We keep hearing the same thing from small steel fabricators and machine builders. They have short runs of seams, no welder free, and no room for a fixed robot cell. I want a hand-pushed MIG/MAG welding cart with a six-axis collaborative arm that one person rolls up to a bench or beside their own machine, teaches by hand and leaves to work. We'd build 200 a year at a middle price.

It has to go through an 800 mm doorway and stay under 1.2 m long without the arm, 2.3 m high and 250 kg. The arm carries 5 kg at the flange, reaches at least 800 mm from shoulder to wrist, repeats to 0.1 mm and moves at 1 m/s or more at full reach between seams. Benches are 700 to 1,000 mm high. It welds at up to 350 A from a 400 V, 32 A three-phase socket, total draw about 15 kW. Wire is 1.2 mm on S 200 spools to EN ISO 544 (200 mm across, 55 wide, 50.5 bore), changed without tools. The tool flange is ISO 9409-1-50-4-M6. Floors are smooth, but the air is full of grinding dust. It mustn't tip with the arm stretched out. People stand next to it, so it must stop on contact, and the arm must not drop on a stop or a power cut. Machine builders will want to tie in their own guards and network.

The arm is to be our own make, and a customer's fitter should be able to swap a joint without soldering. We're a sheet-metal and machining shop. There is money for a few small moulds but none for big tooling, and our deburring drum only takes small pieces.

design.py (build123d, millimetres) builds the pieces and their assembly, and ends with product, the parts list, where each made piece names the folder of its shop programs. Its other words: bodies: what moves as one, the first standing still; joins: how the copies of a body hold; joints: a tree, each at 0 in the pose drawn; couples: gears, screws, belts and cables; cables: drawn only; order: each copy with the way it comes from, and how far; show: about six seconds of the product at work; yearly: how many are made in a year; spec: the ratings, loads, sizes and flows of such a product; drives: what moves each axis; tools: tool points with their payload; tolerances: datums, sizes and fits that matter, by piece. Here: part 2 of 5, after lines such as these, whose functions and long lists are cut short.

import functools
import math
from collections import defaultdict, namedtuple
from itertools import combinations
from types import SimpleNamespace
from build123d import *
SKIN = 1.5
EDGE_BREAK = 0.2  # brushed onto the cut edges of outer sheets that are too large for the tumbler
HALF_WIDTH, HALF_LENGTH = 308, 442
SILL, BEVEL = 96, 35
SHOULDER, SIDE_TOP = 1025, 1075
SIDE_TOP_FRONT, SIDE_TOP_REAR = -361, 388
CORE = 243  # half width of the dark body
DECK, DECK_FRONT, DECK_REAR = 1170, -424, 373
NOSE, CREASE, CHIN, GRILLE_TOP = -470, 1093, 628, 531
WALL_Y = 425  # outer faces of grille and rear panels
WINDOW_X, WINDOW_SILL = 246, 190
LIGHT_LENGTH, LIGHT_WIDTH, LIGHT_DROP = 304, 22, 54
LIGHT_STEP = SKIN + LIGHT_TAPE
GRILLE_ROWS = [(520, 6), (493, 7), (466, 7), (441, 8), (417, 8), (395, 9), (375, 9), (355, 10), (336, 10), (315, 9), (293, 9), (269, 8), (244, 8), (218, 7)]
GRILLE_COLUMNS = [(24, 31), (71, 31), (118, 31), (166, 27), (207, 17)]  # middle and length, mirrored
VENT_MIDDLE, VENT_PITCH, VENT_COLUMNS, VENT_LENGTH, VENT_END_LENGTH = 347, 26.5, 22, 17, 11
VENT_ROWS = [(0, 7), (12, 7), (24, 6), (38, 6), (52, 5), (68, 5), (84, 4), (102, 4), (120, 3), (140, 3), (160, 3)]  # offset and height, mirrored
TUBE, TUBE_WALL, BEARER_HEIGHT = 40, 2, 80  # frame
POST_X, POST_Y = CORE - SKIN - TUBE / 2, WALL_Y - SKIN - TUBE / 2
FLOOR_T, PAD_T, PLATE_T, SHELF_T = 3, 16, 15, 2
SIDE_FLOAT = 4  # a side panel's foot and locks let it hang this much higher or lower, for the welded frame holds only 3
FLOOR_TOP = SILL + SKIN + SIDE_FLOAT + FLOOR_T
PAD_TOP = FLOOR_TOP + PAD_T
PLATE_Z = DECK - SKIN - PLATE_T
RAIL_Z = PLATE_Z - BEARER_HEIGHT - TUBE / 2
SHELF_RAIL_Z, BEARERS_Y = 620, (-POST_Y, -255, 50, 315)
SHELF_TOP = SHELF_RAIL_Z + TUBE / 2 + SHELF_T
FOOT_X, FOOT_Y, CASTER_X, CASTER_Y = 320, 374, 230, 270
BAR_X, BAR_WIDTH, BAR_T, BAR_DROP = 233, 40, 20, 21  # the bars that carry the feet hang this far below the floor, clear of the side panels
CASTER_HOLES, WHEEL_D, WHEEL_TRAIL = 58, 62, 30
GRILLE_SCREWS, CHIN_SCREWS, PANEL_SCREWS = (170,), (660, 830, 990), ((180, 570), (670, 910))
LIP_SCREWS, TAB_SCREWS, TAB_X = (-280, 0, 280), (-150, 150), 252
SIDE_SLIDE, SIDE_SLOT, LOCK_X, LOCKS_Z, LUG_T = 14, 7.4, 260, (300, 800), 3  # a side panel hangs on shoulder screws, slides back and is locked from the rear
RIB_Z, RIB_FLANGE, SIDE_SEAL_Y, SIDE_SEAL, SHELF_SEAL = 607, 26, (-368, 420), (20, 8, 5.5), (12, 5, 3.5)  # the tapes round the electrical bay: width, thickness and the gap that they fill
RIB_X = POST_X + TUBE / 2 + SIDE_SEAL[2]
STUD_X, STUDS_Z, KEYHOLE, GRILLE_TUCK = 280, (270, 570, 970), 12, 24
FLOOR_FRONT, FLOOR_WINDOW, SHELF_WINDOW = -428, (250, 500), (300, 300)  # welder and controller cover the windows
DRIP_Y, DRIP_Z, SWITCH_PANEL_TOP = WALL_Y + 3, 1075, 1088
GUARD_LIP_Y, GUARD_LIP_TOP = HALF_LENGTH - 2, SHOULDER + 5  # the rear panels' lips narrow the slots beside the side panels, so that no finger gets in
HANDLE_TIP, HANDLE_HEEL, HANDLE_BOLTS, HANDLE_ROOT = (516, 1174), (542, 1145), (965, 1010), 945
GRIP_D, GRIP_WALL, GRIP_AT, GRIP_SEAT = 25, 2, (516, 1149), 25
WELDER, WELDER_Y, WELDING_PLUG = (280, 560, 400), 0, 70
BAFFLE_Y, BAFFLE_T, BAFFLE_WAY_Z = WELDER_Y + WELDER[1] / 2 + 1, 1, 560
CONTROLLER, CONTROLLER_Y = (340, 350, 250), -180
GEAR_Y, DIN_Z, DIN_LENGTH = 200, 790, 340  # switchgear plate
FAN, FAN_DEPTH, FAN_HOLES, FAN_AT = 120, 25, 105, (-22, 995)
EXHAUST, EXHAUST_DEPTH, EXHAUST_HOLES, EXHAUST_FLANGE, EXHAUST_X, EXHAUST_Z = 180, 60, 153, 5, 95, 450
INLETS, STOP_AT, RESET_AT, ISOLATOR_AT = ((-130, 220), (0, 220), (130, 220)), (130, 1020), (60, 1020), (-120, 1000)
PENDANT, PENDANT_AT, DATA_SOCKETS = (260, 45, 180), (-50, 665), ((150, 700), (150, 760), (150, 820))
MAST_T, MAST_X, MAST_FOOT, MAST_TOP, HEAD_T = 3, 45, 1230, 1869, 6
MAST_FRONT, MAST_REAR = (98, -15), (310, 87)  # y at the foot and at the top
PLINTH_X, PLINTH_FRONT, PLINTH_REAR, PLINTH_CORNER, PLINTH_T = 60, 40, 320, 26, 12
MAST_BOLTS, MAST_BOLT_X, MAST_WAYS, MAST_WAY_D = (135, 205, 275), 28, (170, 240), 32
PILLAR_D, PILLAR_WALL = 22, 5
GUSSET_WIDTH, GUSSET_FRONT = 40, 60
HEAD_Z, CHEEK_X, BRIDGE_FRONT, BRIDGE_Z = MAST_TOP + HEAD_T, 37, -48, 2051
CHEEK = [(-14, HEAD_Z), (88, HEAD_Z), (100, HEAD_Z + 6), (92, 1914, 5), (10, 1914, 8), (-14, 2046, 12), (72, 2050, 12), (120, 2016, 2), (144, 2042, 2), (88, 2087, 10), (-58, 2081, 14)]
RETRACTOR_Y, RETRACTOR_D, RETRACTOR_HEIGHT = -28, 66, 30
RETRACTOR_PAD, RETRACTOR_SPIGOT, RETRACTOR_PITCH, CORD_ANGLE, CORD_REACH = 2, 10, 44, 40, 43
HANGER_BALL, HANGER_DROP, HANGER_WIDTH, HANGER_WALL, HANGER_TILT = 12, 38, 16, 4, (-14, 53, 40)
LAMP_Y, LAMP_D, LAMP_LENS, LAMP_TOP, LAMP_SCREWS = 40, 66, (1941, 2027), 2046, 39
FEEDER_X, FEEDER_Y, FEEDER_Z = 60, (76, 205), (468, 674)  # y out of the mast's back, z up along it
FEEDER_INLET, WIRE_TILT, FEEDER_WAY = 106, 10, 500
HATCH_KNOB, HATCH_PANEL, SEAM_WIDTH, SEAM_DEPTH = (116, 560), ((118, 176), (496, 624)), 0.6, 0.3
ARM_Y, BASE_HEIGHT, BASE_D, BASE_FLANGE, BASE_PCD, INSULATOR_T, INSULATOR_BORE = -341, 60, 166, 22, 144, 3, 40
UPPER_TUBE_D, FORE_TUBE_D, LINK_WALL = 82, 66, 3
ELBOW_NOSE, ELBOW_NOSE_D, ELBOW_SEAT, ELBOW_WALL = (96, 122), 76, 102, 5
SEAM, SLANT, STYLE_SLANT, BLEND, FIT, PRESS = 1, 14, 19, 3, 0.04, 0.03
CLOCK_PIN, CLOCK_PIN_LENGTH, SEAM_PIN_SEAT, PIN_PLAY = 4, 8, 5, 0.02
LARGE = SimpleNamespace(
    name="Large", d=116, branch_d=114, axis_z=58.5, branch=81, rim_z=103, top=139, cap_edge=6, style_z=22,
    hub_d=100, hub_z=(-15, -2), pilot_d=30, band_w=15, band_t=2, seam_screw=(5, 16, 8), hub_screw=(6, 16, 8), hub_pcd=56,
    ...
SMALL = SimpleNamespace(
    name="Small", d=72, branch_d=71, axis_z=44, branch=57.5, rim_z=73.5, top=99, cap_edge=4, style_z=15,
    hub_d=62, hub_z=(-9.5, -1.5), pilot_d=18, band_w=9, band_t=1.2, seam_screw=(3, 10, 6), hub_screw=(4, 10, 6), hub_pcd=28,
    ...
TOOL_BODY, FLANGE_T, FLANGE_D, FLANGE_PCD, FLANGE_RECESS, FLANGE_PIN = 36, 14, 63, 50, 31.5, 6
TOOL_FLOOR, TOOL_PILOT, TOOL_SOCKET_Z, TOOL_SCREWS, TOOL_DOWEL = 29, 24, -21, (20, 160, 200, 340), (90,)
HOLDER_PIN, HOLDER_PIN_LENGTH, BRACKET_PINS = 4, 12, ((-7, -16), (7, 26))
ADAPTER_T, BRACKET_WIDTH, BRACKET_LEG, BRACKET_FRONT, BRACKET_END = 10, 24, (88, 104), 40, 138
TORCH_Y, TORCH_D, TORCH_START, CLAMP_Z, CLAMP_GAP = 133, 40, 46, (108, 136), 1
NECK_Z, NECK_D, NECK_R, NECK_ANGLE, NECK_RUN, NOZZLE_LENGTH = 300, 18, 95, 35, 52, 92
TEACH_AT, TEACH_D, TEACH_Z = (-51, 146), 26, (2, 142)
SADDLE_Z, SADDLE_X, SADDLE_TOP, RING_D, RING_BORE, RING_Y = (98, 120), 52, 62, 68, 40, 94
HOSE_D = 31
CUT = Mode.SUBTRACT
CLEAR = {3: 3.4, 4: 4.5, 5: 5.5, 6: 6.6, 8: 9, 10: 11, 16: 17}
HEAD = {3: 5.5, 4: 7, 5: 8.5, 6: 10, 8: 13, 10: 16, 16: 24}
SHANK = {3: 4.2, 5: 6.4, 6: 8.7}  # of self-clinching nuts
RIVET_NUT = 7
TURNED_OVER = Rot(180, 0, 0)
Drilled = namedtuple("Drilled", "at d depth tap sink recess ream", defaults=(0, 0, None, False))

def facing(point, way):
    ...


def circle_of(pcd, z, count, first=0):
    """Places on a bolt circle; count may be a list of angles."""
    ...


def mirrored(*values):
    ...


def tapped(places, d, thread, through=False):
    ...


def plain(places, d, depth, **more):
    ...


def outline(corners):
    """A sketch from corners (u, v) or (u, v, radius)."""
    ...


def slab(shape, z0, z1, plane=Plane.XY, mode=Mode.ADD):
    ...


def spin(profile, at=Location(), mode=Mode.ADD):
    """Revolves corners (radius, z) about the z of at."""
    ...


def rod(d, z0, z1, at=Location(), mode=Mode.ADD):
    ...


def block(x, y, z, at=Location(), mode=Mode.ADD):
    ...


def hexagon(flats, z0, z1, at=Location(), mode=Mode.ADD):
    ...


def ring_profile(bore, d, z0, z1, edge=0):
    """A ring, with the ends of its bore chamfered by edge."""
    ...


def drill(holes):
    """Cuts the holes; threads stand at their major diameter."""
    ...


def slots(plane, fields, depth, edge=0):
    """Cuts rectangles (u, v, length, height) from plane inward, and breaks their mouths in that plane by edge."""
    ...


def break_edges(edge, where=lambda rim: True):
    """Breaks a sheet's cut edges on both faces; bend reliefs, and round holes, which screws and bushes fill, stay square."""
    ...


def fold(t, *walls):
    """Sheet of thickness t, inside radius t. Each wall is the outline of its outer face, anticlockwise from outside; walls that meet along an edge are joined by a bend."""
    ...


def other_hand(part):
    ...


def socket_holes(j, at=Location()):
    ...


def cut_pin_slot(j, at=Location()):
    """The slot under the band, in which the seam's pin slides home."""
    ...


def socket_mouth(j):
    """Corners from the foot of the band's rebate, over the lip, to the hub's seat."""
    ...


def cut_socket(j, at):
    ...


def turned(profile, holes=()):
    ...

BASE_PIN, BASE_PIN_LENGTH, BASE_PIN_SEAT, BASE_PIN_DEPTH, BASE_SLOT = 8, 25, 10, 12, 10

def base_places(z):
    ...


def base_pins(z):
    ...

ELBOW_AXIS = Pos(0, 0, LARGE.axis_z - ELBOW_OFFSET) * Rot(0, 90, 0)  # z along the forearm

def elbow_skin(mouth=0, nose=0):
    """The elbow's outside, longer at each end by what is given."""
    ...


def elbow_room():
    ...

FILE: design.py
def make_elbow():
    with BuildPart() as part:
        elbow_skin()
        add(elbow_room(), mode=CUT)
        rod(FORE_TUBE_D + 0.1, ELBOW_SEAT, ELBOW_NOSE[1], ELBOW_AXIS, CUT)
        cut_socket(LARGE, Location())
        drill(socket_holes(LARGE))
    return part.part


# ---------------------------------------------------------------- flange and torch
TOOL_SOCKET = Rot(0, 0, 255) * Pos(SMALL.branch_d / 2, 0, TOOL_SOCKET_Z) * Rot(0, 90, 0)
TOOL_ROOM_D, TOOL_SCREW_PCD = 54, 40


def tool_body_profile():
    r, room, pilot = SMALL.branch_d / 2, TOOL_ROOM_D / 2, TOOL_PILOT / 2
    return [(pilot + 0.4, -TOOL_BODY), (r - 1, -TOOL_BODY), (r, 1 - TOOL_BODY), *socket_mouth(SMALL), (room, SMALL.hub_z[0]), (room, -TOOL_FLOOR), (pilot, -TOOL_FLOOR), (pilot, 0.4 - TOOL_BODY)]


def tool_body_holes():
    return [*socket_holes(SMALL), *plain(circle_of(TOOL_SCREW_PCD, -TOOL_FLOOR, TOOL_SCREWS), CLEAR[4], TOOL_BODY - TOOL_FLOOR), *tapped([TOOL_SOCKET], 8, 10, through=True),
            *plain(circle_of(TOOL_SCREW_PCD, -TOOL_FLOOR, TOOL_DOWEL), CLOCK_PIN + PIN_PLAY, TOOL_BODY - TOOL_FLOOR + 0.5, ream=True)]


def make_tool_body():
    with BuildPart() as part:
        spin(tool_body_profile())
        drill(tool_body_holes())
        cut_pin_slot(SMALL)
    return part.part


def flange_profile():
    r, pilot, recess = FLANGE_D / 2, (TOOL_PILOT - FIT) / 2, FLANGE_RECESS / 2
    return [(0, -FLANGE_T - 3), (pilot - 0.4, -FLANGE_T - 3), (pilot, -FLANGE_T - 2.6), (pilot, -FLANGE_T), (r, -FLANGE_T), (r, -0.5), (r - 0.5, 0), (recess + 0.4, 0), (recess, -0.4), (recess, -6), (0, -6)]


def flange_holes():
    *rear, pin = [TURNED_OVER * p for p in circle_of(TOOL_SCREW_PCD, FLANGE_T, TOOL_SCREWS + TOOL_DOWEL)]
    return [*tapped(circle_of(FLANGE_PCD, 0, 4, 45), 6, FLANGE_T, through=True), *plain(circle_of(FLANGE_PCD, 0, [90]), FLANGE_PIN, 7, ream=True), *tapped(rear, 4, 8.5),
            Drilled(pin, CLOCK_PIN, CLOCK_PIN_LENGTH / 2, ream=True)]


def make_tool_flange():
    return turned(flange_profile(), flange_holes())


def adapter_profile():
    r, pilot = FLANGE_D / 2, (FLANGE_RECESS - FIT) / 2
    return [(0, -4), (pilot - 0.4, -4), (pilot, -3.6), (pilot, 0), (r, 0), (r, ADAPTER_T - 0.5), (r - 0.5, ADAPTER_T), (0, ADAPTER_T)]


def bracket_screws(z):
    return [Pos(0, y, z) * TURNED_OVER for y in mirrored(8)]


def pin_holes(places, tight):
    """A dowel is pressed halfway into one piece and slides into the next."""
    return plain(places, HOLDER_PIN + PIN_PLAY * (not tight), HOLDER_PIN_LENGTH / 2 + (not tight), ream=True)


def clamp_pins():
    return [facing((x, BRACKET_LEG[1], z), (0, -1, 0)) for x, z in ((-8, CLAMP_Z[0] + 5), (8, CLAMP_Z[1] - 5))]


TORCH_PIN = facing((0, BRACKET_LEG[1], sum(CLAMP_Z) / 2), (0, -1, 0))  # stands out of the clamp's seat, and keys the torch


def adapter_holes():
    return [*plain(circle_of(FLANGE_PCD, ADAPTER_T, 4, 45), CLEAR[6], ADAPTER_T, recess=(11, 6.2)), *plain(bracket_screws(-4), CLEAR[6], ADAPTER_T + 4, recess=(11, 6.2)),
            *plain([p * TURNED_OVER for p in circle_of(FLANGE_PCD, 0, [90])], FLANGE_PIN + 0.05, 6, ream=True), *pin_holes(on_top(BRACKET_PINS, ADAPTER_T), True)]


def make_torch_adapter():
    return turned(adapter_profile(), adapter_holes())


def clamp_bolts(y):
    return [facing((0, y, z), (0, -1, 0)) for z in (CLAMP_Z[0] + 7, CLAMP_Z[1] - 7)]


def bracket_holes():
    return [*tapped(bracket_screws(ADAPTER_T), 6, 14), *plain(clamp_bolts(BRACKET_LEG[0]), CLEAR[5], BRACKET_LEG[1] - BRACKET_LEG[0], recess=(9.5, 7)),
            *pin_holes([p * TURNED_OVER for p in on_top(BRACKET_PINS, ADAPTER_T) + clamp_pins()], False)]


def make_torch_bracket():
    inner, outer = BRACKET_LEG
    with BuildPart() as part:
        slab([(-20, ADAPTER_T), (outer, ADAPTER_T, 10), (outer, BRACKET_END), (inner, BRACKET_END), (inner, BRACKET_FRONT, 7), (-20, BRACKET_FRONT - 4)], *mirrored(-BRACKET_WIDTH / 2), Plane.YZ)
        drill(bracket_holes())
    return part.part


CLAMPS = (((0, TORCH_Y), TORCH_D), (TEACH_AT, TEACH_D))
CLAMP_EAR, CLAMP_CAP = 9, 14


def pinch_screws(centre, d, y):
    return [facing((centre[0] + x, centre[1] + y, sum(CLAMP_Z) / 2), (0, 1, 0)) for x in mirrored(d / 2 + CLAMP_EAR / 2)]


def clamp_holes():
    ears = [p for centre, d in CLAMPS for p in pinch_screws(centre, d, -CLAMP_GAP / 2)]
    wall = TORCH_Y - TORCH_D / 2 - BRACKET_LEG[1] + 0.5
    return [*tapped(ears, 4, 8.5), *tapped(clamp_bolts(BRACKET_LEG[1]), 5, wall, through=True), *pin_holes(clamp_pins(), True), Drilled(TORCH_PIN, HOLDER_PIN, wall + 1, ream=True)]


def make_torch_clamp():
    (x, y), foot, half, teach = TEACH_AT, BRACKET_LEG[1], TORCH_D / 2 + CLAMP_EAR, TEACH_D / 2 + CLAMP_EAR
    top, high = TORCH_Y - CLAMP_GAP / 2, y - CLAMP_GAP / 2
    with BuildPart() as part:
        slab([(-14, foot), (14, foot), (half, foot + 13), (half, top), (x + teach, top), (x + teach, high), (x - teach, high), (x - teach, high - 14), (x - 10, high - 22), (-half - 6, foot + 13)], *CLAMP_Z)
        for centre, d in CLAMPS:
            rod(d, *CLAMP_Z, Pos(*centre), CUT)
        drill(clamp_holes())
    return part.part


def clamp_cap_holes(centre, d):
    top = d / 2 + 8
    return plain(pinch_screws(centre, d, top), CLEAR[4], top, recess=(7.6, top - CLAMP_CAP + 4))


def clamp_cap(centre, d):
    half, top = d / 2 + CLAMP_EAR, d / 2 + 8
    with BuildPart() as part:
        slab([(-half, CLAMP_GAP / 2), (half, CLAMP_GAP / 2), (half, CLAMP_CAP - 2), (half - 14, top), (14 - half, top), (-half, CLAMP_CAP - 2)], *CLAMP_Z, Plane((*centre, 0)))
        rod(d, *CLAMP_Z, Pos(*centre), CUT)
        drill(clamp_cap_holes(centre, d))
    return part.part


def make_torch_clamp_cap():
    return clamp_cap(*CLAMPS[0])


def make_grip_clamp_cap():
    return clamp_cap(*CLAMPS[1])


NECK_BEND = Pos(0, -NECK_R, NECK_Z) * Rot(NECK_ANGLE, 0, 0) * Pos(0, NECK_R, 0)
NOZZLE_AT = NECK_BEND * Pos(0, 0, NECK_RUN)


def make_torch():
    """Air-cooled 350 A torch: hose socket, insulated body, shock sensor, neck clamp and swan neck."""
    r = TORCH_D / 2
    with BuildPart() as part:
        spin([(0, TORCH_START), (18, TORCH_START), (18, 66), (17, 66), (17, 68), (r, 68), (r, 146), (16, 146), (16, 196), (r, 196), (r, 205), (18, 205), (18, 210), (12, 214), (12, 232), (NECK_D / 2, 232), (NECK_D / 2, 270), (12, 270), (12, 274), (NECK_D / 2, 274), (NECK_D / 2, NECK_Z), (0, NECK_Z)])
        hexagon(42, 150, 192)
        rod(HOLDER_PIN + PIN_PLAY, -HOLDER_PIN_LENGTH - 1, 0, Pos(0, -TORCH_Y, 0) * TORCH_PIN, CUT)
        block(mirrored(13), (-17, 13), (230, 268))
        rod(6, 11, 14, [facing((0, -12, z), (1, 0, 0)) for z in (242, 256)], CUT)
        block((NECK_D / 2 + 1, 14), (-17, 3), (248.5, 249.5), mode=CUT)  # the slit between the neck clamp's two screws
        revolve(Face(Wire.make_circle(NECK_D / 2, Plane.XY.offset(NECK_Z))), Axis((0, -NECK_R, NECK_Z), (1, 0, 0)), NECK_ANGLE)
        spin([(0, 0), (NECK_D / 2, 0), (NECK_D / 2, NECK_RUN - 7), (11.5, NECK_RUN - 6), (11.5, NECK_RUN), (7, NECK_RUN), (7, NECK_RUN + 55), (4, NECK_RUN + 60), (4, NECK_RUN + 86), (2, NECK_RUN + NOZZLE_LENGTH), (0, NECK_RUN + NOZZLE_LENGTH)], NECK_BEND)
    return part.part


def make_gas_nozzle():
    return turned([(7, 0), (10.5, 0), (10.5, 44), (9.7, 45), (9.7, 47), (10.5, 48), (10.5, 60), (10, 61), (9, NOZZLE_LENGTH), (8, NOZZLE_LENGTH), (8, 40), (7, 40)])


def make_teaching_grip():
    r, (z0, z1) = TEACH_D / 2, TEACH_Z
    with BuildPart() as part:
        spin([(0, z0 - 8), (4, z0 - 8), (5, z0), (r, z0, 2), (r, z1, 2), (0, z1)])
        block(mirrored(7), (0, r + 0.5), (z0 + 6, CLAMP_Z[0] - 12))
        rod(9, r, r + 2, [facing((0, 0, z0 + z), (0, 1, 0)) for z in (26, 48, 70)])
        spin(ring_profile(7, 8, z1 - 1, z1), Pos(0, -5, 0), CUT)  # the screw of the end cap
        hexagon(2.5, z1 - 1.5, z1, Pos(0, -5, 0), CUT)
    return part.part


def make_tool_socket():
    return turned([(0, -9), (4, -9), (4, 0), (6.5, 0), (6.5, 4), (5, 4), (5, 9), (3, 9), (3, 3), (0, 3)])


# The hose holder is drawn with z along the forearm and y up.
SADDLE_SEAT, SADDLE_ARCH, SADDLE_ARCH_Y, RING_PIN = 14, 22, 35, 5


def saddle_screws(y):
    return [facing((x, y, sum(SADDLE_Z) / 2), (0, 1, 0)) for x in mirrored(SADDLE_X - 7)]


def ring_screw(y):
    return facing((0, y, sum(SADDLE_Z) / 2), (0, -1, 0))


def saddle_holes():
    return [*plain(saddle_screws(SADDLE_TOP), CLEAR[5], SADDLE_TOP, recess=(9.5, SADDLE_TOP - SADDLE_SEAT)), *plain([ring_screw(ELBOW_NOSE_D / 2 - 1)], CLEAR[6], SADDLE_TOP - ELBOW_NOSE_D / 2 + 1, recess=(11, 13))]


def make_hose_saddle():
    with BuildPart() as part:
        slab([(-SADDLE_X, CLAMP_GAP), (SADDLE_X, CLAMP_GAP), (SADDLE_X, 38), (20, SADDLE_TOP), (-20, SADDLE_TOP), (-SADDLE_X, 38)], *SADDLE_Z)
        rod(ELBOW_NOSE_D, *SADDLE_Z, mode=CUT)
        rod(SADDLE_ARCH, *SADDLE_Z, Pos(0, SADDLE_ARCH_Y, 0), CUT)
        drill(saddle_holes())
    return part.part


def strap_holes():
    return tapped(saddle_screws(0), 5, 12, through=True)


def make_hose_strap():
    with BuildPart() as part:
        with BuildSketch(Plane.XY.offset(SADDLE_Z[0])) as sketch:
            Circle(ELBOW_NOSE_D / 2 + 3)
            Rectangle(2 * SADDLE_X, 24)
            split(bisect_by=Plane.XZ, keep=Keep.TOP)
            fillet(sketch.vertices().filter_by(lambda v: abs(v.Y + 12) < 0.1 and abs(v.X) < SADDLE_X - 1), 3.2)
            Circle(ELBOW_NOSE_D / 2, mode=CUT)
        extrude(amount=SADDLE_Z[1] - SADDLE_Z[0])
        drill(strap_holes())
    return part.part


def ring_holes():
    return tapped([ring_screw(SADDLE_TOP)], 6, 9)


def make_hose_ring():
    """Sliding-ball holder for the hose."""
    (z0, z1), bore, r = SADDLE_Z, RING_BORE / 2, RING_D / 2
    with BuildPart() as part:
        spin([(bore + 3, z0 - 3), (r - 7, z0 - 3, 1), (r - 6, z0), (r, z0, 3), (r, z1, 3), (r - 6, z1), (r - 7, z1 + 3, 1), (bore + 3, z1 + 3), (bore, (z0 + z1) / 2, 20)], Pos(0, RING_Y, 0))
        block(mirrored(r + 4), (RING_Y - 4, RING_Y + 4), (z0 + 5, z1 - 5))
        rod(RING_BORE + 3, z0 + 5, z1 - 5, Pos(0, RING_Y, 0), CUT)
        rod(RING_PIN, z0 + 2, z1 - 2, on_top([(x, RING_Y) for x in mirrored(r + 1)], 0))  # hinge and catch
        for face in (z0 - 3, z1 + 3):  # the seam between its halves
            block(mirrored(r), (RING_Y - 0.3, RING_Y + 0.3), (face - 1, face + 1), mode=CUT)
        block(mirrored(r), (0, SADDLE_TOP), (z0 - 3, z1 + 3), mode=CUT)
        drill(ring_holes())
    return part.part


# ---------------------------------------------------------------- frame
RIGHT, LEFT, FRONT, REAR, UP, DOWN = (1, 0, 0), (-1, 0, 0), (0, -1, 0), (0, 1, 0), (0, 0, 1), (0, 0, -1)
POST_TOP = RAIL_Z - TUBE / 2
# Each frame tube: its axis, its section and its ends.
POST = ("Z", (TUBE, TUBE), PAD_TOP, POST_TOP)
TOP_RAIL = ("Y", (TUBE, TUBE), *mirrored(-POST_Y - TUBE / 2))
SHELF_RAIL = ("Y", (TUBE, TUBE), *mirrored(TUBE / 2 - POST_Y))
SILL_RAIL = ("X", (TUBE, TUBE), *mirrored(TUBE / 2 - POST_X))
BEARER = ("X", (TUBE, BEARER_HEIGHT), *mirrored(1 - POST_X - TUBE / 2))
TUBE_CORNER, TUBE_INSIDE = 3, POST_X + TUBE / 2 - TUBE_WALL


def frame_tube(size, holes=()):
    axis, (w, h), start, end = size
    with BuildPart() as part:
        with BuildSketch({"X": Plane.YZ, "Y": Plane.ZX, "Z": Plane.XY}[axis].offset(start)):
            RectangleRounded(w, h, TUBE_CORNER)
            RectangleRounded(w - 2 * TUBE_WALL, h - 2 * TUBE_WALL, TUBE_CORNER - TUBE_WALL, mode=CUT)
        extrude(amount=end - start)
        if holes:
            drill(holes)
    return part.part


def front_post_holes():
    sides = [facing((x, 0, z), (x, 0, 0)) for x in mirrored(TUBE / 2) for z in CHIN_SCREWS]
    return plain([*sides, *[facing((0, -TUBE / 2, z), FRONT) for z in GRILLE_SCREWS]], RIVET_NUT, TUBE_WALL)


def sunk_in_tube(spots, d):
    """A screw's head passes the inner wall and bears on the outer one; spots are (y, z)."""
    return [*plain([facing((TUBE / 2, *p), RIGHT) for p in spots], CLEAR[d], TUBE_WALL), *plain([facing((-TUBE / 2, *p), LEFT) for p in spots], HEAD[d] + 2, TUBE_WALL)]


def rear_post_holes():
    return [*plain([facing((0, y, z), (0, y, 0)) for y in mirrored(TUBE / 2) for pair in PANEL_SCREWS for z in pair], RIVET_NUT, TUBE_WALL), *sunk_in_tube([(0, z) for z in HANDLE_BOLTS], 8)]


def top_rail_holes():
    return plain([facing((TUBE / 2, y, 0), RIGHT) for y in LIP_SCREWS], RIVET_NUT, TUBE_WALL)


def make_front_post():
    return frame_tube(POST, front_post_holes())


def make_rear_post():
    return frame_tube(POST, rear_post_holes())


def make_top_rail():
    return frame_tube(TOP_RAIL, top_rail_holes())


def make_shelf_rail():
    return frame_tube(SHELF_RAIL)


def make_sill_rail():
    return frame_tube(SILL_RAIL)


def make_deck_bearer():
    return frame_tube(BEARER)


def on_top(points, z):
    return [Pos(x, y, z) for x, y in points]


def rectangle(x, y, r):
    return [(x[0], y[0], r), (x[1], y[0], r), (x[1], y[1], r), (x[0], y[1], r)]


def plate(corners, z0, z1, holes=(), plane=Plane.XY, edge=0):
    with BuildPart() as part:
        slab(corners, z0, z1, plane)
        break_edges(edge)
        if holes:
            drill(holes)
    return part.part


def square_of(pitch, x=0, y=0):
    return [(x + u, y + v) for u in mirrored(pitch / 2) for v in mirrored(pitch / 2)]


def ears_of(size, y):
    """The four screws that hold a unit down by its base plate."""
    return [(x, y + v) for x in mirrored(size[0] / 2 + 12) for v in mirrored(size[1] / 2 - 40)]


CORNERS = [(x, y) for x in (1, -1) for y in (1, -1)]
CASTER_SCREWS = [p for x, y in CORNERS for p in square_of(CASTER_HOLES, x * CASTER_X, y * CASTER_Y)]
BAR_SCREWS = [(x * BAR_X, y * FOOT_Y) for x, y in CORNERS]
GEAR_SCREWS = [(x, GEAR_Y - 20) for x in mirrored(140)]
TAB_NUTS = [facing((x, y, FLOOR_TOP - FLOOR_T), DOWN) for x in mirrored(TAB_X) for y in TAB_SCREWS]
WELDER_SCREWS, SHELF_SCREWS = on_top(ears_of(WELDER, WELDER_Y), FLOOR_TOP), on_top([*ears_of(CONTROLLER, CONTROLLER_Y), *GEAR_SCREWS], SHELF_TOP)
SHELF_WAY_D, FEEDER_WAY_D, LAMP_WAY_D = 80, 36, 20
# The sealed entries in the shelf: middle, diameter, and x, y and diameter of each lead.
ENTRIES = {"Mast entry": ((0, 100), SHELF_WAY_D, {"welding": (-17.5, 85, 14), "gas": (20, 115, 8), "feeder": (20, 85, 7), "link": (0, 69, 6)}),
           "Mains entry": ((0, 326), SHELF_WAY_D, {"mains": (-18, 335, 20), "welder": (4, 342, 12), "earth": (24, 338, 5), **{f"fan {k}": (22 + 2.5 * (k % 2), 318 - 14 * (k // 2), 2) for k in range(4)}}),
           "Light entry": ((131, -430), 16, {f"light {k}": (130 + 2.5 * k, -430, 2) for k in range(2)})}


def floor_holes():
    return [*plain(on_top(CASTER_SCREWS, FLOOR_TOP), CLEAR[8], FLOOR_T), *plain(on_top(BAR_SCREWS, FLOOR_TOP), 18, FLOOR_T),
            *plain(TAB_NUTS, SHANK[5], FLOOR_T), *plain(WELDER_SCREWS, SHANK[6], FLOOR_T)]


def window(size, y):
    return rectangle(mirrored(-size[0] / 2), [y + v for v in mirrored(-size[1] / 2)], 20)


def make_floor(edge=EDGE_BREAK):
    with BuildPart() as part:
        slab(rectangle(mirrored(BEVEL + 2 - HALF_WIDTH), (FLOOR_FRONT, WALL_Y), 3), FLOOR_TOP - FLOOR_T, FLOOR_TOP)
        slab(window(FLOOR_WINDOW, WELDER_Y), FLOOR_TOP - FLOOR_T, FLOOR_TOP, mode=CUT)
        break_edges(edge)
        drill(floor_holes())
    return part.part


BAFFLE_WAY = Pos(0, BAFFLE_Y + BAFFLE_T, BAFFLE_WAY_Z) * Rot(-90, 0, 0)


def make_air_baffle():
    """Parts the welder's exhaust, which the fans draw out at the rear, from the fresh air that grille and side vents let in"""
    pad, rail, side, under = CASTER_X - CASTER_HOLES / 2 - 11, POST_X - TUBE / 2 - 0.5, HALF_WIDTH - SKIN - 1.5, SHELF_RAIL_Z - TUBE / 2
    half = [(pad, FLOOR_TOP), (pad, PAD_TOP + 0.5), (side - 14, PAD_TOP + 0.5), (side, PAD_TOP + 15), (side, under), (rail, under), (rail, SHELF_TOP - SHELF_T)]
    with BuildPart() as part:
        slab(half + [(-x, z) for x, z in half[::-1]], -BAFFLE_Y - BAFFLE_T, -BAFFLE_Y, Plane.XZ)
        slab(rectangle(mirrored(5 - WELDER[0] / 2), (FLOOR_TOP + 15, FLOOR_TOP + WELDER[2] - 5), 8), -BAFFLE_Y - BAFFLE_T, -BAFFLE_Y, Plane.XZ, CUT)
        drill([Drilled(BAFFLE_WAY, SHELF_WAY_D, BAFFLE_T)])
    return part.part


def make_lock_lug():
    """Stands behind a side panel's rear end, and takes the screw that locks it"""
    x, y, z = POST_X + TUBE / 2, HALF_LENGTH + LUG_T, 15
    with BuildPart() as part:
        fold(LUG_T, across((y, z), (y, -z), x, LOCK_X + 12), at_x(x, [(POST_Y, z), (y, z), (y, -z), (POST_Y, -z)]))
        with BuildSketch(Plane.XZ.offset(-y)):
            with Locations((LOCK_X, 0)):
                SlotCenterToCenter(2 * SIDE_FLOAT - 1, 6.2, rotation=90)
        extrude(amount=LUG_T, mode=CUT)
    return part.part


def pad_holes():
    return [*tapped(on_top(square_of(CASTER_HOLES, CASTER_X, CASTER_Y), PAD_T / 2), 8, PAD_T, True), *tapped([Pos(BAR_X, FOOT_Y, PAD_T / 2)], 16, PAD_T, True)]


def make_corner_pad():
    """Takes the caster's screws, the foot bar's screw and the post. The thread for the bar lies at the post's weld, so it is cut from below on the welded frame."""
    (x0, x1), (y0, y1) = [[middle + v for v in mirrored(-CASTER_HOLES / 2 - 10)] for middle in (CASTER_X, CASTER_Y)]
    inner, outer, end = POST_X - TUBE / 2 - 4, BAR_X + 16, WALL_Y - SKIN
    return plate([(x0, y0), (x1, y0), (x1, y1), (outer, y1 + 20), (outer, end), (inner, end), (inner, y1 + 20), (x0, y1)], *mirrored(-PAD_T / 2), pad_holes())


def foot_bar_holes():
    return [*plain(on_top([(x, 0) for x in mirrored(BAR_X)], BAR_T), CLEAR[16], BAR_T), *tapped(on_top([(x, 0) for x in mirrored(FOOT_X)], BAR_T), 16, BAR_T, True)]


def make_foot_bar():
    """Carries two feet outside the side panels, and passes below them."""
    return plate(rectangle(mirrored(-FOOT_X - BAR_WIDTH / 2), mirrored(-BAR_WIDTH / 2), 10), 0, BAR_T, foot_bar_holes())


def make_bar_spacer():
    return turned(ring_profile(CLEAR[16], BAR_WIDTH, 0, BAR_DROP))


# The arm's socket hangs under the deck, where a hand reaches it from either side
CONNECTOR_T, CONNECTOR_Z, CONNECTOR_THREAD, CONNECTOR_NOSE, CONNECTOR_BACK, DECK_WAY_D = 3, 975, 27, (5, 15), 30, 48
ARM_PLUG_D, ARM_PLUG_END, ARM_PLUG_BIGHT = 32, 60, 30
CONNECTOR_AT, CONNECTOR_SCREWS = Pos(0, BEARERS_Y[1] - TUBE / 2 - CONNECTOR_T, CONNECTOR_Z) * Rot(90, 0, 0), on_top(square_of(32), 0)


def connector_plate_holes():
    return [*tapped(CONNECTOR_SCREWS, 4, CONNECTOR_T, True), Drilled(Location(), CONNECTOR_THREAD + 1, CONNECTOR_T)]


def make_connector_plate():
    return plate(rectangle(mirrored(-26), (-26, PLATE_Z - BEARER_HEIGHT / 2 - CONNECTOR_Z), 3), -CONNECTOR_T, 0, connector_plate_holes())


def arm_plate_holes():
    return [*tapped([Pos(0, ARM_Y, 0) * p for p in base_places(PLATE_Z + PLATE_T)], 8, PLATE_T, True), Drilled(Pos(0, ARM_Y, PLATE_Z + PLATE_T), DECK_WAY_D, PLATE_T),
            *plain([Pos(0, ARM_Y, 0) * p for p in base_pins(PLATE_Z + PLATE_T)], BASE_PIN, BASE_PIN_SEAT, ream=True)]


def make_arm_plate():
    return plate(rectangle(mirrored(-90), (DECK_FRONT + 7, BEARERS_Y[1] + 12), 8), PLATE_Z, PLATE_Z + PLATE_T, arm_plate_holes())


MAST_SCREWS = [(x, y) for x in mirrored(MAST_BOLT_X) for y in MAST_BOLTS]


def mast_ways(z, depth):
    return plain(on_top([(0, y) for y in MAST_WAYS], z), MAST_WAY_D, depth)


def mast_plate_holes():
    return [*plain(on_top(MAST_SCREWS, PLATE_Z + PLATE_T), CLEAR[10], PLATE_T), *mast_ways(PLATE_Z + PLATE_T, PLATE_T)]


def make_mast_plate():
    return plate(rectangle(mirrored(-PLINTH_X), (PLINTH_FRONT - 3, PLINTH_REAR + 7), 8), PLATE_Z, PLATE_Z + PLATE_T, mast_plate_holes())


def shelf_holes():
    return [*plain(SHELF_SCREWS, SHANK[5], SHELF_T), *[Drilled(Pos(*middle, SHELF_TOP), d, SHELF_T) for middle, d, _ in ENTRIES.values()]]


SHELF_FRONT, SHELF_REAR = [y + side * (SKIN + SHELF_SEAL[2]) for y, side in ((NOSE, 1), (WALL_Y, -1))]
SHELF_NOSE, SHELF_TONGUE, SHELF_FLANGE = CORE - SKIN - 1, POST_X - TUBE / 2 - 0.5, 20


def make_shelf():
    """Runs round the posts to the front and rear panels, and so parts the electrical bay from the welder's air."""
    x, near, far, z = POST_X + 10, POST_Y - TUBE / 2 - 0.5, POST_Y + TUBE / 2 + 0.5, SHELF_TOP - SHELF_T
    half = [(SHELF_TONGUE, SHELF_REAR), (SHELF_TONGUE, near), (x, near), (x, -near), (SHELF_TONGUE, -near), (SHELF_TONGUE, -far), (SHELF_NOSE, -far), (SHELF_NOSE, SHELF_FRONT)]
    with BuildPart() as part:
        fold(SHELF_T, [(u, v, z) for u, v in half + [(-u, v) for u, v in half[::-1]]], across((SHELF_FRONT, z), (SHELF_FRONT, z + SHELF_FLANGE), -SHELF_NOSE, SHELF_NOSE),
             across((SHELF_REAR, z), (SHELF_REAR, z + SHELF_FLANGE), SHELF_TONGUE, -SHELF_TONGUE))
        slab(window(SHELF_WINDOW, CONTROLLER_Y), z, SHELF_TOP, mode=CUT)
        drill(shelf_holes())
    return part.part


def foam_tape(size, length):
    """Stuck on a flange; z points at what squeezes it by 30%. It is drawn squeezed, and 0.5 into that face."""
    with BuildPart() as part:
        block(mirrored(length / 2), mirrored(size[0] / 2), (0, size[2] + 0.5))
    return part.part

def cable_entry(middle, d, leads):
    """A split rubber plug with a hole for each lead."""
    r, end = d / 2, -SHELF_T - 3
    with BuildPart() as part:
        spin([(0, end), (r - 0.4, end), (r + 0.7, -SHELF_T - 0.8), (r + 0.7, -SHELF_T), (r, -SHELF_T), (r, 0), (r + 3, 0), (r + 3, 1.5), (0, 1.5)])
        for x, y, size in leads.values():
            rod(size, end, 1.5, Pos(x - middle[0], y - middle[1], 0), CUT)
    return part.part


DIN_SCREWS = [facing((x, GEAR_Y, DIN_Z), REAR) for x in mirrored(DIN_LENGTH / 2 - 10)]


def gear_plate_holes():
    return [*plain(on_top(GEAR_SCREWS, SHELF_TOP + SHELF_T), CLEAR[5], SHELF_T), *plain(DIN_SCREWS, SHANK[5], SHELF_T)]


def make_switchgear_plate():
    x, y, z, top = DIN_LENGTH / 2 + 10, GEAR_Y, SHELF_TOP, DIN_Z + 80
    with BuildPart() as part:
        fold(SHELF_T, [(x, y, z), (-x, y, z), (-x, y, top), (x, y, top)], [(-x, y, z), (x, y, z), (x, y - 35, z), (-x, y - 35, z)])
        drill(gear_plate_holes())
    return part.part


# ---------------------------------------------------------------- skins
def at_x(x, corners):
    return [(x, y, z) for y, z in corners]


def at_y(y, corners):
    return [(x, y, z) for x, z in corners]


def across(a, b, x0, x1):
    """A wall over the line from a to b, both (y, z), between x0 and x1."""
    return [(x0, *a), (x1, *a), (x1, *b), (x0, *b)]


def toward(a, b, distance):
    length = math.dist(a, b)
    return tuple(u + (v - u) * distance / length for u, v in zip(a, b))


SIDE_FRONT = SKIN - HALF_LENGTH
VENTS = [((k - (VENT_COLUMNS - 1) / 2) * VENT_PITCH, VENT_MIDDLE + z, VENT_END_LENGTH if k in (0, VENT_COLUMNS - 1) else VENT_LENGTH, height)
         for rise, height in VENT_ROWS for z in {rise, -rise} for k in range(VENT_COLUMNS)]


KNEE, BROW, NAPE = (SIDE_FRONT, SHOULDER), (SIDE_TOP_FRONT, SIDE_TOP), (SIDE_TOP_REAR, SIDE_TOP)
SIDE_INSIDE, SIDE_LOW = HALF_WIDTH - SKIN, SILL + BEVEL


@functools.cache
def make_right_side_panel(edge=EDGE_BREAK):
    x, front, rear = HALF_WIDTH, SIDE_FRONT, HALF_LENGTH
    with BuildPart() as part:
        fold(SKIN, at_x(x, [(front, SIDE_LOW), (rear, SIDE_LOW), (rear, SHOULDER), NAPE, BROW, KNEE]), across(BROW, NAPE, CORE, x),
             at_x(CORE, [(BROW[0] + 2, SIDE_TOP), (NAPE[0] - 2, SIDE_TOP), (NAPE[0] - 8, RAIL_Z - 14), (BROW[0] + 8, RAIL_Z - 14)]),
             [(x, rear, SIDE_LOW), (x, front, SIDE_LOW), (x - BEVEL, front, SILL), (x - BEVEL, rear, SILL)],
             [(x - BEVEL, 190, SILL), (x - BEVEL, -190, SILL), (TAB_X - 12, -190, SILL), (TAB_X - 12, 190, SILL)])
        with BuildSketch(Plane.YZ.offset(CORE)):  # keyholes in the lip
            with Locations(*[(y + SIDE_SLIDE, RAIL_Z) for y in LIP_SCREWS]):
                Circle(6)
                with Locations((-SIDE_SLIDE / 2, 0)):
                    SlotCenterToCenter(SIDE_SLIDE, SIDE_SLOT)
        extrude(amount=SKIN, mode=CUT)
        for y in TAB_SCREWS:  # bayonet slots in the tab, which hold the foot sideways only
            r, turn, mouth = SIDE_SLOT / 2, y + SIDE_SLIDE, SIDE_SLOT / 2 + SIDE_FLOAT - 1
            slab([(TAB_X + r, y - mouth, 3), (TAB_X + r, turn + mouth, 1), (TAB_X - 13, turn + mouth), (TAB_X - 13, turn - mouth), (TAB_X - r, turn - mouth, 1), (TAB_X - r, y - mouth, 3)], SILL, SILL + SKIN, mode=CUT)
        break_edges(edge, lambda rim: rim.center().Z < SHOULDER or rim.length > BEVEL)  # the lip's ends and keyholes are shut in
        slots(Plane.YZ.offset(x), VENTS, SKIN, edge)
    return part.part


# Three flat ends are welded into each side panel; turned over, they suit the other hand.
def make_side_front_end(edge=EDGE_BREAK):
    with BuildPart() as part:
        with BuildSketch(Plane.XZ.offset(-SKIN / 2)):
            add(outline([(WINDOW_X + 6, SIDE_LOW + 3), (SIDE_INSIDE, SIDE_LOW + 3), (SIDE_INSIDE, SHOULDER - 1.5), (WINDOW_X + 6, SHOULDER - 1.5)]))
            with Locations(*[(STUD_X, z + KEYHOLE) for z in STUDS_Z]):  # keyholes, in which the surround's weight seats its studs
                Circle(7, mode=CUT)
                SlotCenterPoint((0, 0.25 - KEYHOLE / 2), (0, 0), 7.5, mode=CUT)
        extrude(amount=SKIN)
        break_edges(edge)
    return part.part


def make_side_rear_end(edge=EDGE_BREAK):
    inner = LOCK_X - 12
    corners = [(SIDE_INSIDE, SIDE_LOW + 3), (HALF_WIDTH - BEVEL + 2, SILL + 5.5), (inner, SILL + 5.5), (inner, SHOULDER - 1), (SIDE_INSIDE, SHOULDER - 1)]
    return plate(corners, *mirrored(-SKIN / 2), plain([facing((LOCK_X, SKIN / 2, z), REAR) for z in LOCKS_Z], SHANK[5], SKIN), Plane.XZ, edge)


KNEE_AT = Pos(0, *KNEE) * Rot(math.degrees(math.atan2(BROW[1] - KNEE[1], BROW[0] - KNEE[0])), 0, 0) * Pos(0, 0, -SKIN / 2)


def make_side_knee():
    end = math.dist(KNEE, BROW) - 1.2
    return plate([(CORE + 0.5, 0), (SIDE_INSIDE, 0), (SIDE_INSIDE, end), (CORE + 0.5, end)], *mirrored(-SKIN / 2))


def make_side_rib():
    """Stiffens the panel at the shelf's height; the tape on its flange closes on the shelf's rail"""
    end, y, z = HALF_LENGTH - 2 * SKIN - 0.5, SIDE_SEAL_Y[1], -SKIN / 2
    half = [(SIDE_INSIDE, end), (RIB_X + 6, end), (RIB_X + 6, y), (RIB_X, y)]
    with BuildPart() as part:
        fold(SKIN, [(u, v, z) for u, v in half + [(u, -v) for u, v in half[::-1]]][::-1], at_x(RIB_X, [(y, z), (-y, z), (-y, z + RIB_FLANGE), (y, z + RIB_FLANGE)]))
    return part.part


def make_left_side_panel(edge=EDGE_BREAK):
    return other_hand(make_right_side_panel(edge))


def make_front_surround(edge=EDGE_BREAK):
    y, back, x, w, low, knee = -HALF_LENGTH, -WALL_Y - 0.5, HALF_WIDTH, WINDOW_X, SILL + BEVEL, WINDOW_SILL + BEVEL
    half = [(x - BEVEL, SILL), (x, low), (x, SHOULDER), (w, SHOULDER), (w, knee), (w - BEVEL, WINDOW_SILL)]
    reveal = [(y, knee + 2), (y, SHOULDER - KEYHOLE - 4), (back, SHOULDER - KEYHOLE - 4), (back, knee + 2)]
    with BuildPart() as part:
        fold(SKIN, at_y(y, half + [(-u, z) for u, z in half[::-1]]), at_x(w, reveal), at_x(-w, reveal[::-1]), across((y, WINDOW_SILL), (back, WINDOW_SILL), *mirrored(BEVEL + 2 - w)),
             across((FLOOR_FRONT - 2, SILL), (y, SILL), -190, 190))
        break_edges(edge)
    return part.part


SKIRT_Z = SHOULDER - 5
CHIN_BACK = TUBE / 2 - POST_Y


def make_top_cover(edge=EDGE_BREAK):
    """Its rear slope runs out over the switch panel and ends in a drip lip."""
    eaves = CREASE - (DRIP_Y - WALL_Y) * (DECK - CREASE) / (WALL_Y - DECK_REAR)
    path = [(NOSE, CREASE), (DECK_FRONT, DECK), (DECK_REAR, DECK), (DRIP_Y, eaves), (DRIP_Y, DRIP_Z)]
    with BuildPart() as part:
        fold(SKIN, *[across(a, b, -CORE, CORE) for a, b in zip(path, path[1:])])
        break_edges(edge)
        drill([*plain([Pos(0, ARM_Y, 0) * p for p in base_places(DECK) + base_pins(DECK)], 10, SKIN), Drilled(Pos(0, ARM_Y, DECK), DECK_WAY_D, SKIN), *plain(on_top(MAST_SCREWS, DECK), 12, SKIN), *mast_ways(DECK, SKIN)])
    return part.part


def make_cover_skirt(edge=EDGE_BREAK):
    top, crease, low = DECK - SKIN, CREASE - 0.5, HANDLE_BOLTS[0] - 15
    corners = [(DECK_FRONT + 0.9, top, 2), (NOSE + 1.5, crease), (1 - HALF_LENGTH, crease), (1 - HALF_LENGTH, SKIRT_Z), (POST_Y - 25, SKIRT_Z), (POST_Y - 25, low), (WALL_Y - 1.6, low), (WALL_Y - 1.6, crease), (DECK_REAR - 0.9, top, 2)]
    holes = [*plain([facing((SKIN / 2, y, RAIL_Z), RIGHT) for y in LIP_SCREWS], CLEAR[5], SKIN), *plain([facing((SKIN / 2, POST_Y, z), RIGHT) for z in HANDLE_BOLTS], 10, SKIN)]
    return plate(corners, *mirrored(-SKIN / 2), holes, Plane.YZ, edge)


CHIN_FOOT = (-WALL_Y - 2.2, GRILLE_TOP)
LIGHT_AT = Plane(origin=(0, *toward((NOSE, CHIN), CHIN_FOOT, LIGHT_DROP)), x_dir=RIGHT, z_dir=(0, GRILLE_TOP - CHIN, NOSE - CHIN_FOOT[0])).location


def chin_screws():
    return [facing((x, -POST_Y, z), (x, 0, 0)) for x in mirrored(CORE) for z in CHIN_SCREWS]


def light_outline(more=0):
    return rectangle(mirrored(-LIGHT_LENGTH / 2 - more), mirrored(-LIGHT_WIDTH / 2 - more), 4 + more)


def make_front_panel(edge=EDGE_BREAK):
    top = CREASE - 1.5
    cheek = [(NOSE, CHIN + 1), (CHIN_FOOT[0], GRILLE_TOP + 4), (CHIN_BACK, GRILLE_TOP + 4), (CHIN_BACK, SKIRT_Z - 1), (-HALF_LENGTH, SKIRT_Z - 1), (-HALF_LENGTH, top), (NOSE, top)]
    with BuildPart() as part:
        fold(SKIN, across((NOSE, CHIN), (NOSE, top), -CORE, CORE), across(CHIN_FOOT, (NOSE, CHIN), 2 - CORE, CORE - 2), at_x(CORE, cheek), at_x(-CORE, cheek[::-1]))
        slab(light_outline(0.2), -SKIN, 0, Plane(LIGHT_AT), CUT)
        break_edges(edge)
        drill(plain(chin_screws(), 6.6, SKIN))
    return part.part


def make_light_bar():
    with BuildPart() as part:
        slab(light_outline(6), -SKIN - 3, -LIGHT_STEP)
        slab(light_outline(), -LIGHT_STEP, 0.5)
    return part.part


def make_led_strip():
    return plate(rectangle(mirrored(-LIGHT_LENGTH / 2), mirrored(-6), 1), -SKIN - 7, -SKIN - 3)


def post_screws(y, heights):
    return [facing((x, y, z), (0, y, 0)) for x in mirrored(POST_X) for z in heights]


def make_grille(edge=EDGE_BREAK):
    with BuildPart() as part:
        slab(rectangle(mirrored(2 - CORE), (GRILLE_SCREWS[0] - 20, GRILLE_TOP + GRILLE_TUCK), 2), WALL_Y - SKIN, WALL_Y, Plane.XZ)
        break_edges(edge)
        slots(Plane.XZ.offset(WALL_Y), [(u, z, length, height) for z, height in GRILLE_ROWS for x, length in GRILLE_COLUMNS for u in mirrored(x)], SKIN, edge)
        drill(plain(post_screws(-WALL_Y, GRILLE_SCREWS), 6.6, SKIN))
    return part.part


def on_rear(points):
    return [Pos(x, WALL_Y, z) * Rot(-90, 0, 0) for x, z in points]


EXHAUSTS = [(x, EXHAUST_Z) for x in mirrored(EXHAUST_X)]
EXHAUST_SCREWS, FAN_SCREWS = on_rear([p for at in EXHAUSTS for p in square_of(EXHAUST_HOLES, *at)]), on_rear(square_of(FAN_HOLES, *FAN_AT))
ISOLATOR_SCREWS = on_rear(square_of(48, *ISOLATOR_AT))
GLAND_THREAD, FITTING_THREAD = 32, 22
REAR_WALL = Plane(on_rear([(0, 0)])[0])


def guard(fan, x, z):
    """The slots before a fan, on the rear wall."""
    r = fan / 2 - 6
    rows = [(v, math.sqrt(r ** 2 - v ** 2)) for v in range(-int(r // 8) * 8, int(r), 8)]
    return [(x + u, -z - v, half - 3, 5) for v, half in rows for u in mirrored(half / 2 + 0.5)]


def lipped_panel(low, top, lip_top):
    """A rear panel with a lip folded back along each side"""
    x, y, tip, corner = CORE - 2, WALL_Y - SKIN, GUARD_LIP_Y, 3
    lip = [(y, low), (tip - corner, low), (tip, low + corner), (tip, lip_top - corner), (tip - corner, lip_top), (y, lip_top)]
    fold(SKIN, at_y(y, [(x, low), (x, top), (-x, top), (-x, low)]), at_x(x, lip), at_x(-x, lip[::-1]))


def make_fan_panel(edge=EDGE_BREAK):
    top = SHELF_RAIL_Z - 0.5
    with BuildPart() as part:
        lipped_panel(FLOOR_TOP + 1, top, top)
        break_edges(edge)
        slots(REAR_WALL, [slot for at in EXHAUSTS for slot in guard(EXHAUST, *at)], SKIN, edge)
        drill([*plain(post_screws(WALL_Y, PANEL_SCREWS[0]), 6.6, SKIN), *plain(EXHAUST_SCREWS, CLEAR[4], SKIN), *plain(on_rear(INLETS[:1]), GLAND_THREAD + 0.5, SKIN), *plain(on_rear(INLETS[1:]), FITTING_THREAD + 0.5, SKIN)])
    return part.part


def make_switch_panel(edge=EDGE_BREAK):
    with BuildPart() as part:
        lipped_panel(SHELF_RAIL_Z + 0.5, SWITCH_PANEL_TOP, GUARD_LIP_TOP)
        fillet(edges().filter_by(Axis.Y).group_by(Axis.Z)[-1], 2)
        break_edges(edge)
        slots(REAR_WALL, guard(FAN, *FAN_AT), SKIN, edge)
        drill([*plain(post_screws(WALL_Y, PANEL_SCREWS[1]), 6.6, SKIN), *plain(on_rear([STOP_AT, RESET_AT, *DATA_SOCKETS]), FITTING_THREAD + 0.5, SKIN), *plain(on_rear([ISOLATOR_AT]), 42, SKIN),
               *plain(ISOLATOR_SCREWS + FAN_SCREWS, CLEAR[4], SKIN)])
    return part.part


PENDANT_PLACE = Pos(PENDANT_AT[0], WALL_Y, PENDANT_AT[1])


def make_pendant_pocket(edge=EDGE_BREAK):
    x, y, z0, z1 = PENDANT[0] / 2 + 4, PENDANT[1] + 7, -SKIN, 70
    leg = [(0, z0 + 4), (y, z0 + 4), (y, z1), (0, z1)]
    with BuildPart() as part:
        fold(SKIN, across((y, z1), (y, z0), -x, x), across((y, z0), (0, z0), 6 - x, x - 6), at_x(x, leg), at_x(-x, leg[::-1]))
        break_edges(edge)
    return part.part


HANDLE_X, HANDLE_BACK = HALF_WIDTH - SKIN - 0.5, HALF_LENGTH - SIDE_SLIDE - 6


def handle_holes():
    return [*tapped([facing((CORE, POST_Y, z), LEFT) for z in HANDLE_BOLTS], 8, 20), Drilled(facing((CORE, *GRIP_AT), LEFT), GRIP_D + 0.1, GRIP_SEAT)]


@functools.cache
def make_right_handle_arm():
    root = [(SIDE_TOP_REAR + 2, SIDE_TOP + 1), (SIDE_TOP_REAR + 2, HANDLE_ROOT, 3), (HANDLE_BACK, HANDLE_ROOT, 3), (HANDLE_BACK, SHOULDER + 2, 11), (HALF_LENGTH, SHOULDER + 2)]
    return plate([*root, (*HANDLE_HEEL, 4), (*HANDLE_TIP, 4)], CORE, HANDLE_X, handle_holes(), Plane.YZ)


def make_left_handle_arm():
    return other_hand(make_right_handle_arm())


GRIP_END = CORE + GRIP_SEAT - 0.3


def make_handle_bar():
    return turned(ring_profile(GRIP_D - 2 * GRIP_WALL, GRIP_D, -GRIP_END, GRIP_END))


# ---------------------------------------------------------------- mast
def plinth_half():
    return [(PLINTH_X - 15, PLINTH_FRONT), (PLINTH_X, PLINTH_FRONT + PLINTH_CORNER), (PLINTH_X, PLINTH_REAR)]


def plinth_holes():
    return [*tapped(on_top(MAST_SCREWS, MAST_FOOT), 10, PLINTH_T, True), *mast_ways(MAST_FOOT, PLINTH_T)]


def make_plinth_plate():
    return plate(plinth_half() + [(-x, y) for x, y in plinth_half()[::-1]], MAST_FOOT - PLINTH_T, MAST_FOOT, plinth_holes())


SKIRT_HEIGHT = MAST_FOOT - PLINTH_T - DECK


def make_plinth_skirt():
    path, z = [(0.1, PLINTH_FRONT), *plinth_half(), (0.1, PLINTH_REAR)], SKIRT_HEIGHT / 2
    with BuildPart() as part:
        fold(MAST_T, *[[(*a, -z), (*b, -z), (*b, z), (*a, z)] for a, b in zip(path, path[1:])])
    return part.part


def make_plinth_pillar():
    """Stands round each mast bolt, so that it clamps through solid metal."""
    return turned(ring_profile(PILLAR_D - 2 * PILLAR_WALL, PILLAR_D, 0, SKIRT_HEIGHT))


FRONT_EDGE, REAR_EDGE = [list(zip(ys, (MAST_FOOT, MAST_TOP))) for ys in (MAST_FRONT, MAST_REAR)]
MAST_BACK = Pos(0, *REAR_EDGE[0]) * Rot(math.degrees(math.atan2(MAST_REAR[0] - MAST_REAR[1], MAST_TOP - MAST_FOOT)), 0, 0)


def mast_y(edge, z):
    return edge[0][0] + (edge[1][0] - edge[0][0]) * (z - MAST_FOOT) / (MAST_TOP - MAST_FOOT)


def make_mast_front(edge=EDGE_BREAK):
    """The right side and the front of the column."""
    with BuildPart() as part:
        fold(MAST_T, at_x(MAST_X, [FRONT_EDGE[0], *REAR_EDGE, FRONT_EDGE[1]]), across(FRONT_EDGE[0], toward(*FRONT_EDGE[::-1], 0.6), MAST_T - MAST_X, MAST_X))
        break_edges(edge, lambda rim: rim.length > MAST_TOP - MAST_FOOT)  # its ends are welded to plinth and head
    return part.part


def on_back(points, y=0):
    return [Pos(x, y, z) * Rot(-90, 0, 0) for x, z in points]


def make_mast_side(edge=EDGE_BREAK):
    return plate([*FRONT_EDGE, *REAR_EDGE[::-1]], -MAST_X, MAST_T - MAST_X, plane=Plane.YZ, edge=edge)


def make_mast_back(edge=EDGE_BREAK):
    return plate(rectangle(mirrored(MAST_T - MAST_X), (1.1, math.dist(*REAR_EDGE)), 0.5), 0, MAST_T, plain(on_back([(0, FEEDER_WAY)]), FEEDER_WAY_D, MAST_T), Plane.XZ, edge)


def make_mast_gusset():
    top = MAST_FOOT + (MAST_TOP - MAST_FOOT) * (MAST_FRONT[0] - GUSSET_FRONT - 1.5) / (MAST_FRONT[0] - MAST_FRONT[1])
    return plate([(GUSSET_FRONT, MAST_FOOT), FRONT_EDGE[0], (GUSSET_FRONT + 1.5, top), (GUSSET_FRONT, top)], *mirrored(-GUSSET_WIDTH / 2), plane=Plane.YZ)


def lamp_screws(z):
    return on_top([(0, LAMP_Y + y) for y in mirrored(LAMP_SCREWS)], z)


def head_plate_holes():
    return [*tapped(lamp_screws(HEAD_Z), 4, HEAD_T, True), Drilled(Pos(0, LAMP_Y, HEAD_Z), LAMP_WAY_D, HEAD_T)]


def make_head_plate():
    return plate(rectangle(mirrored(-MAST_X), (MAST_FRONT[1] - 1, MAST_REAR[1] + 1), 2), MAST_TOP, HEAD_Z, head_plate_holes())


def make_head_cheek():
    return plate(CHEEK, *mirrored(-HEAD_T / 2), plane=Plane.YZ)


# The hose retractor hangs under the bridge. Its cord leaves to the front and left, beside the hose, and ends in the hanger's ball.
RETRACTOR_AT = Pos(0, RETRACTOR_Y, BRIDGE_Z - MAST_T)
RETRACTOR_SCREWS = [(x, 0) for x in mirrored(RETRACTOR_PITCH / 2)]
CORD_OUTLET = Rot(0, 0, -CORD_ANGLE) * facing((0, -CORD_REACH, -(RETRACTOR_PAD + RETRACTOR_HEIGHT) / 2), FRONT)
HANGER_AT = RETRACTOR_AT * Pos(CORD_OUTLET.position) * Rot(*HANGER_TILT)


def make_hose_bridge():
    path = [(BRIDGE_FRONT, BRIDGE_Z), (82, BRIDGE_Z), (122, BRIDGE_Z - 30)]
    with BuildPart() as part:
        fold(MAST_T, *[across(a, b, -CHEEK_X, CHEEK_X) for a, b in zip(path, path[1:])])
        drill([*plain([RETRACTOR_AT * p for p in on_top(RETRACTOR_SCREWS, MAST_T)], CLEAR[4], MAST_T), Drilled(RETRACTOR_AT * Pos(0, 0, MAST_T), RETRACTOR_SPIGOT + 0.4, MAST_T)])
    return part.part


def retractor_holes():
    return tapped(on_top(RETRACTOR_SCREWS, 0), 4, 8.5)


def make_hose_retractor():
    """Spring drum with a steel cord. Its pad stands clear of the edge trim, and its spigot locates it in the bridge."""
    r, spigot = RETRACTOR_D / 2, RETRACTOR_SPIGOT / 2
    with BuildPart() as part:
        spin([(0, -RETRACTOR_HEIGHT), (r, -RETRACTOR_HEIGHT, 3), (r, -RETRACTOR_PAD, 3), (spigot, -RETRACTOR_PAD), (spigot, 1.5), (spigot - 1, 2.5), (0, 2.5)])
        slab(rectangle(mirrored(-RETRACTOR_PITCH / 2 - 6), mirrored(-8), 4), -RETRACTOR_PAD, 0)
        rod(HANGER_BALL + 2, r - CORD_REACH - 3, -3, CORD_OUTLET)
        with Locations(CORD_OUTLET):
            Sphere(HANGER_BALL / 2, mode=CUT)
        drill(retractor_holes())
    return part.part


def make_hose_hanger():
    """The cord's stop ball, and a split collar that locks in the hose's corrugations"""
    with BuildPart() as part:
        Sphere(HANGER_BALL / 2)
        rod(5, (HOSE_D + HANGER_WALL) / 2 - HANGER_DROP, 0)
        spin(ring_profile(HOSE_D + 1, HOSE_D + 1 + 2 * HANGER_WALL, *mirrored(-HANGER_WIDTH / 2), 1), facing((0, 0, -HANGER_DROP), FRONT))
    return part.part


def make_edge_trim():
    """Covers the bridge's edge, over which the hose slides"""
    y, top, under = BRIDGE_FRONT, BRIDGE_Z, BRIDGE_Z - MAST_T
    corners = [(y + 8, top + 1.5), (y - 2, top + 1.5, 2.5), (y - 2, under - 1.5, 2.5), (y + 8, under - 1.5), (y + 8, under), (y, under), (y, top), (y + 8, top)]
    return plate(corners, *mirrored(1 - CHEEK_X), plane=Plane.YZ)


def make_lamp_base():
    with BuildPart() as part:
        rod(LAMP_D, HEAD_Z, LAMP_LENS[0], Pos(0, LAMP_Y, 0))
        slab(rectangle(mirrored(-8), (LAMP_Y - LAMP_SCREWS - 6, LAMP_Y + LAMP_SCREWS + 6), 4), HEAD_Z, HEAD_Z + 3)
        drill(plain(lamp_screws(HEAD_Z + 3), CLEAR[4], 3))
    return part.part


def make_lamp_lens():
    (z0, z1), r, ribs = LAMP_LENS, LAMP_D / 2, 7
    step = (z1 - z0) / ribs
    return turned([(0, z0), *[c for k in range(ribs) for c in ((r - 1, z0 + k * step), (r, z0 + k * step + 2), (r, z0 + (k + 1) * step - 2))], (r - 1, z1), (0, z1)])


def make_lamp_cap():
    return turned([(0, LAMP_LENS[1]), (LAMP_D / 2, LAMP_LENS[1]), (LAMP_D / 2, LAMP_TOP, 3), (0, LAMP_TOP)])


# The feeder's pieces are drawn on the mast's back.
FEEDER_SCREWS = [(x, z) for x in mirrored(22) for z in (FEEDER_Z[0] + 56, FEEDER_Z[1] - 50)]
DRIVE_SCREWS = [(x, z) for x in mirrored(49) for z in (FEEDER_Z[0] + 80, FEEDER_Z[1] - 30)]
VALVE_SCREWS = [(49, FEEDER_Z[0] + z) for z in (14, 50)]
COVER_SCREWS = [(x, z) for x in mirrored(25) for z in (FEEDER_Z[0] + 12, FEEDER_Z[1] - 12)]
CASE_NUTS = on_back(DRIVE_SCREWS + VALVE_SCREWS, FEEDER_Y[0] + SKIN) + on_back(COVER_SCREWS, FEEDER_Y[1] - SKIN)
WIRE_LINE = Pos(0, FEEDER_INLET, FEEDER_Z[0]) * Rot(-WIRE_TILT, 0, 0)  # guide, rolls and torch socket lie on its z
FEEDER_OUTLET = FEEDER_INLET + (FEEDER_Z[1] - FEEDER_Z[0]) * math.tan(math.radians(WIRE_TILT))
GUIDE_D, GUIDE_THREAD, DRIVE_FOOT, DRIVE_BASE = 14, (6, 24), DRIVE_SCREWS[0][1] - 8, 8
TORCH_SOCKET_D, TORCH_SOCKET_Z, UNION_D, TORCH_PLUG_END = 33, (154, 168, 180), 48, 204  # central torch connector, M33x2
LATCH_AT = Pos(FEEDER_X + SKIN, *HATCH_KNOB) * Rot(0, 90, 0)  # the cam points to its -y
LATCH_D, LATCH_FLATS, LATCH_SQUARE, CAM_T, CAM_REACH = 12, 10, 6, 2, 32
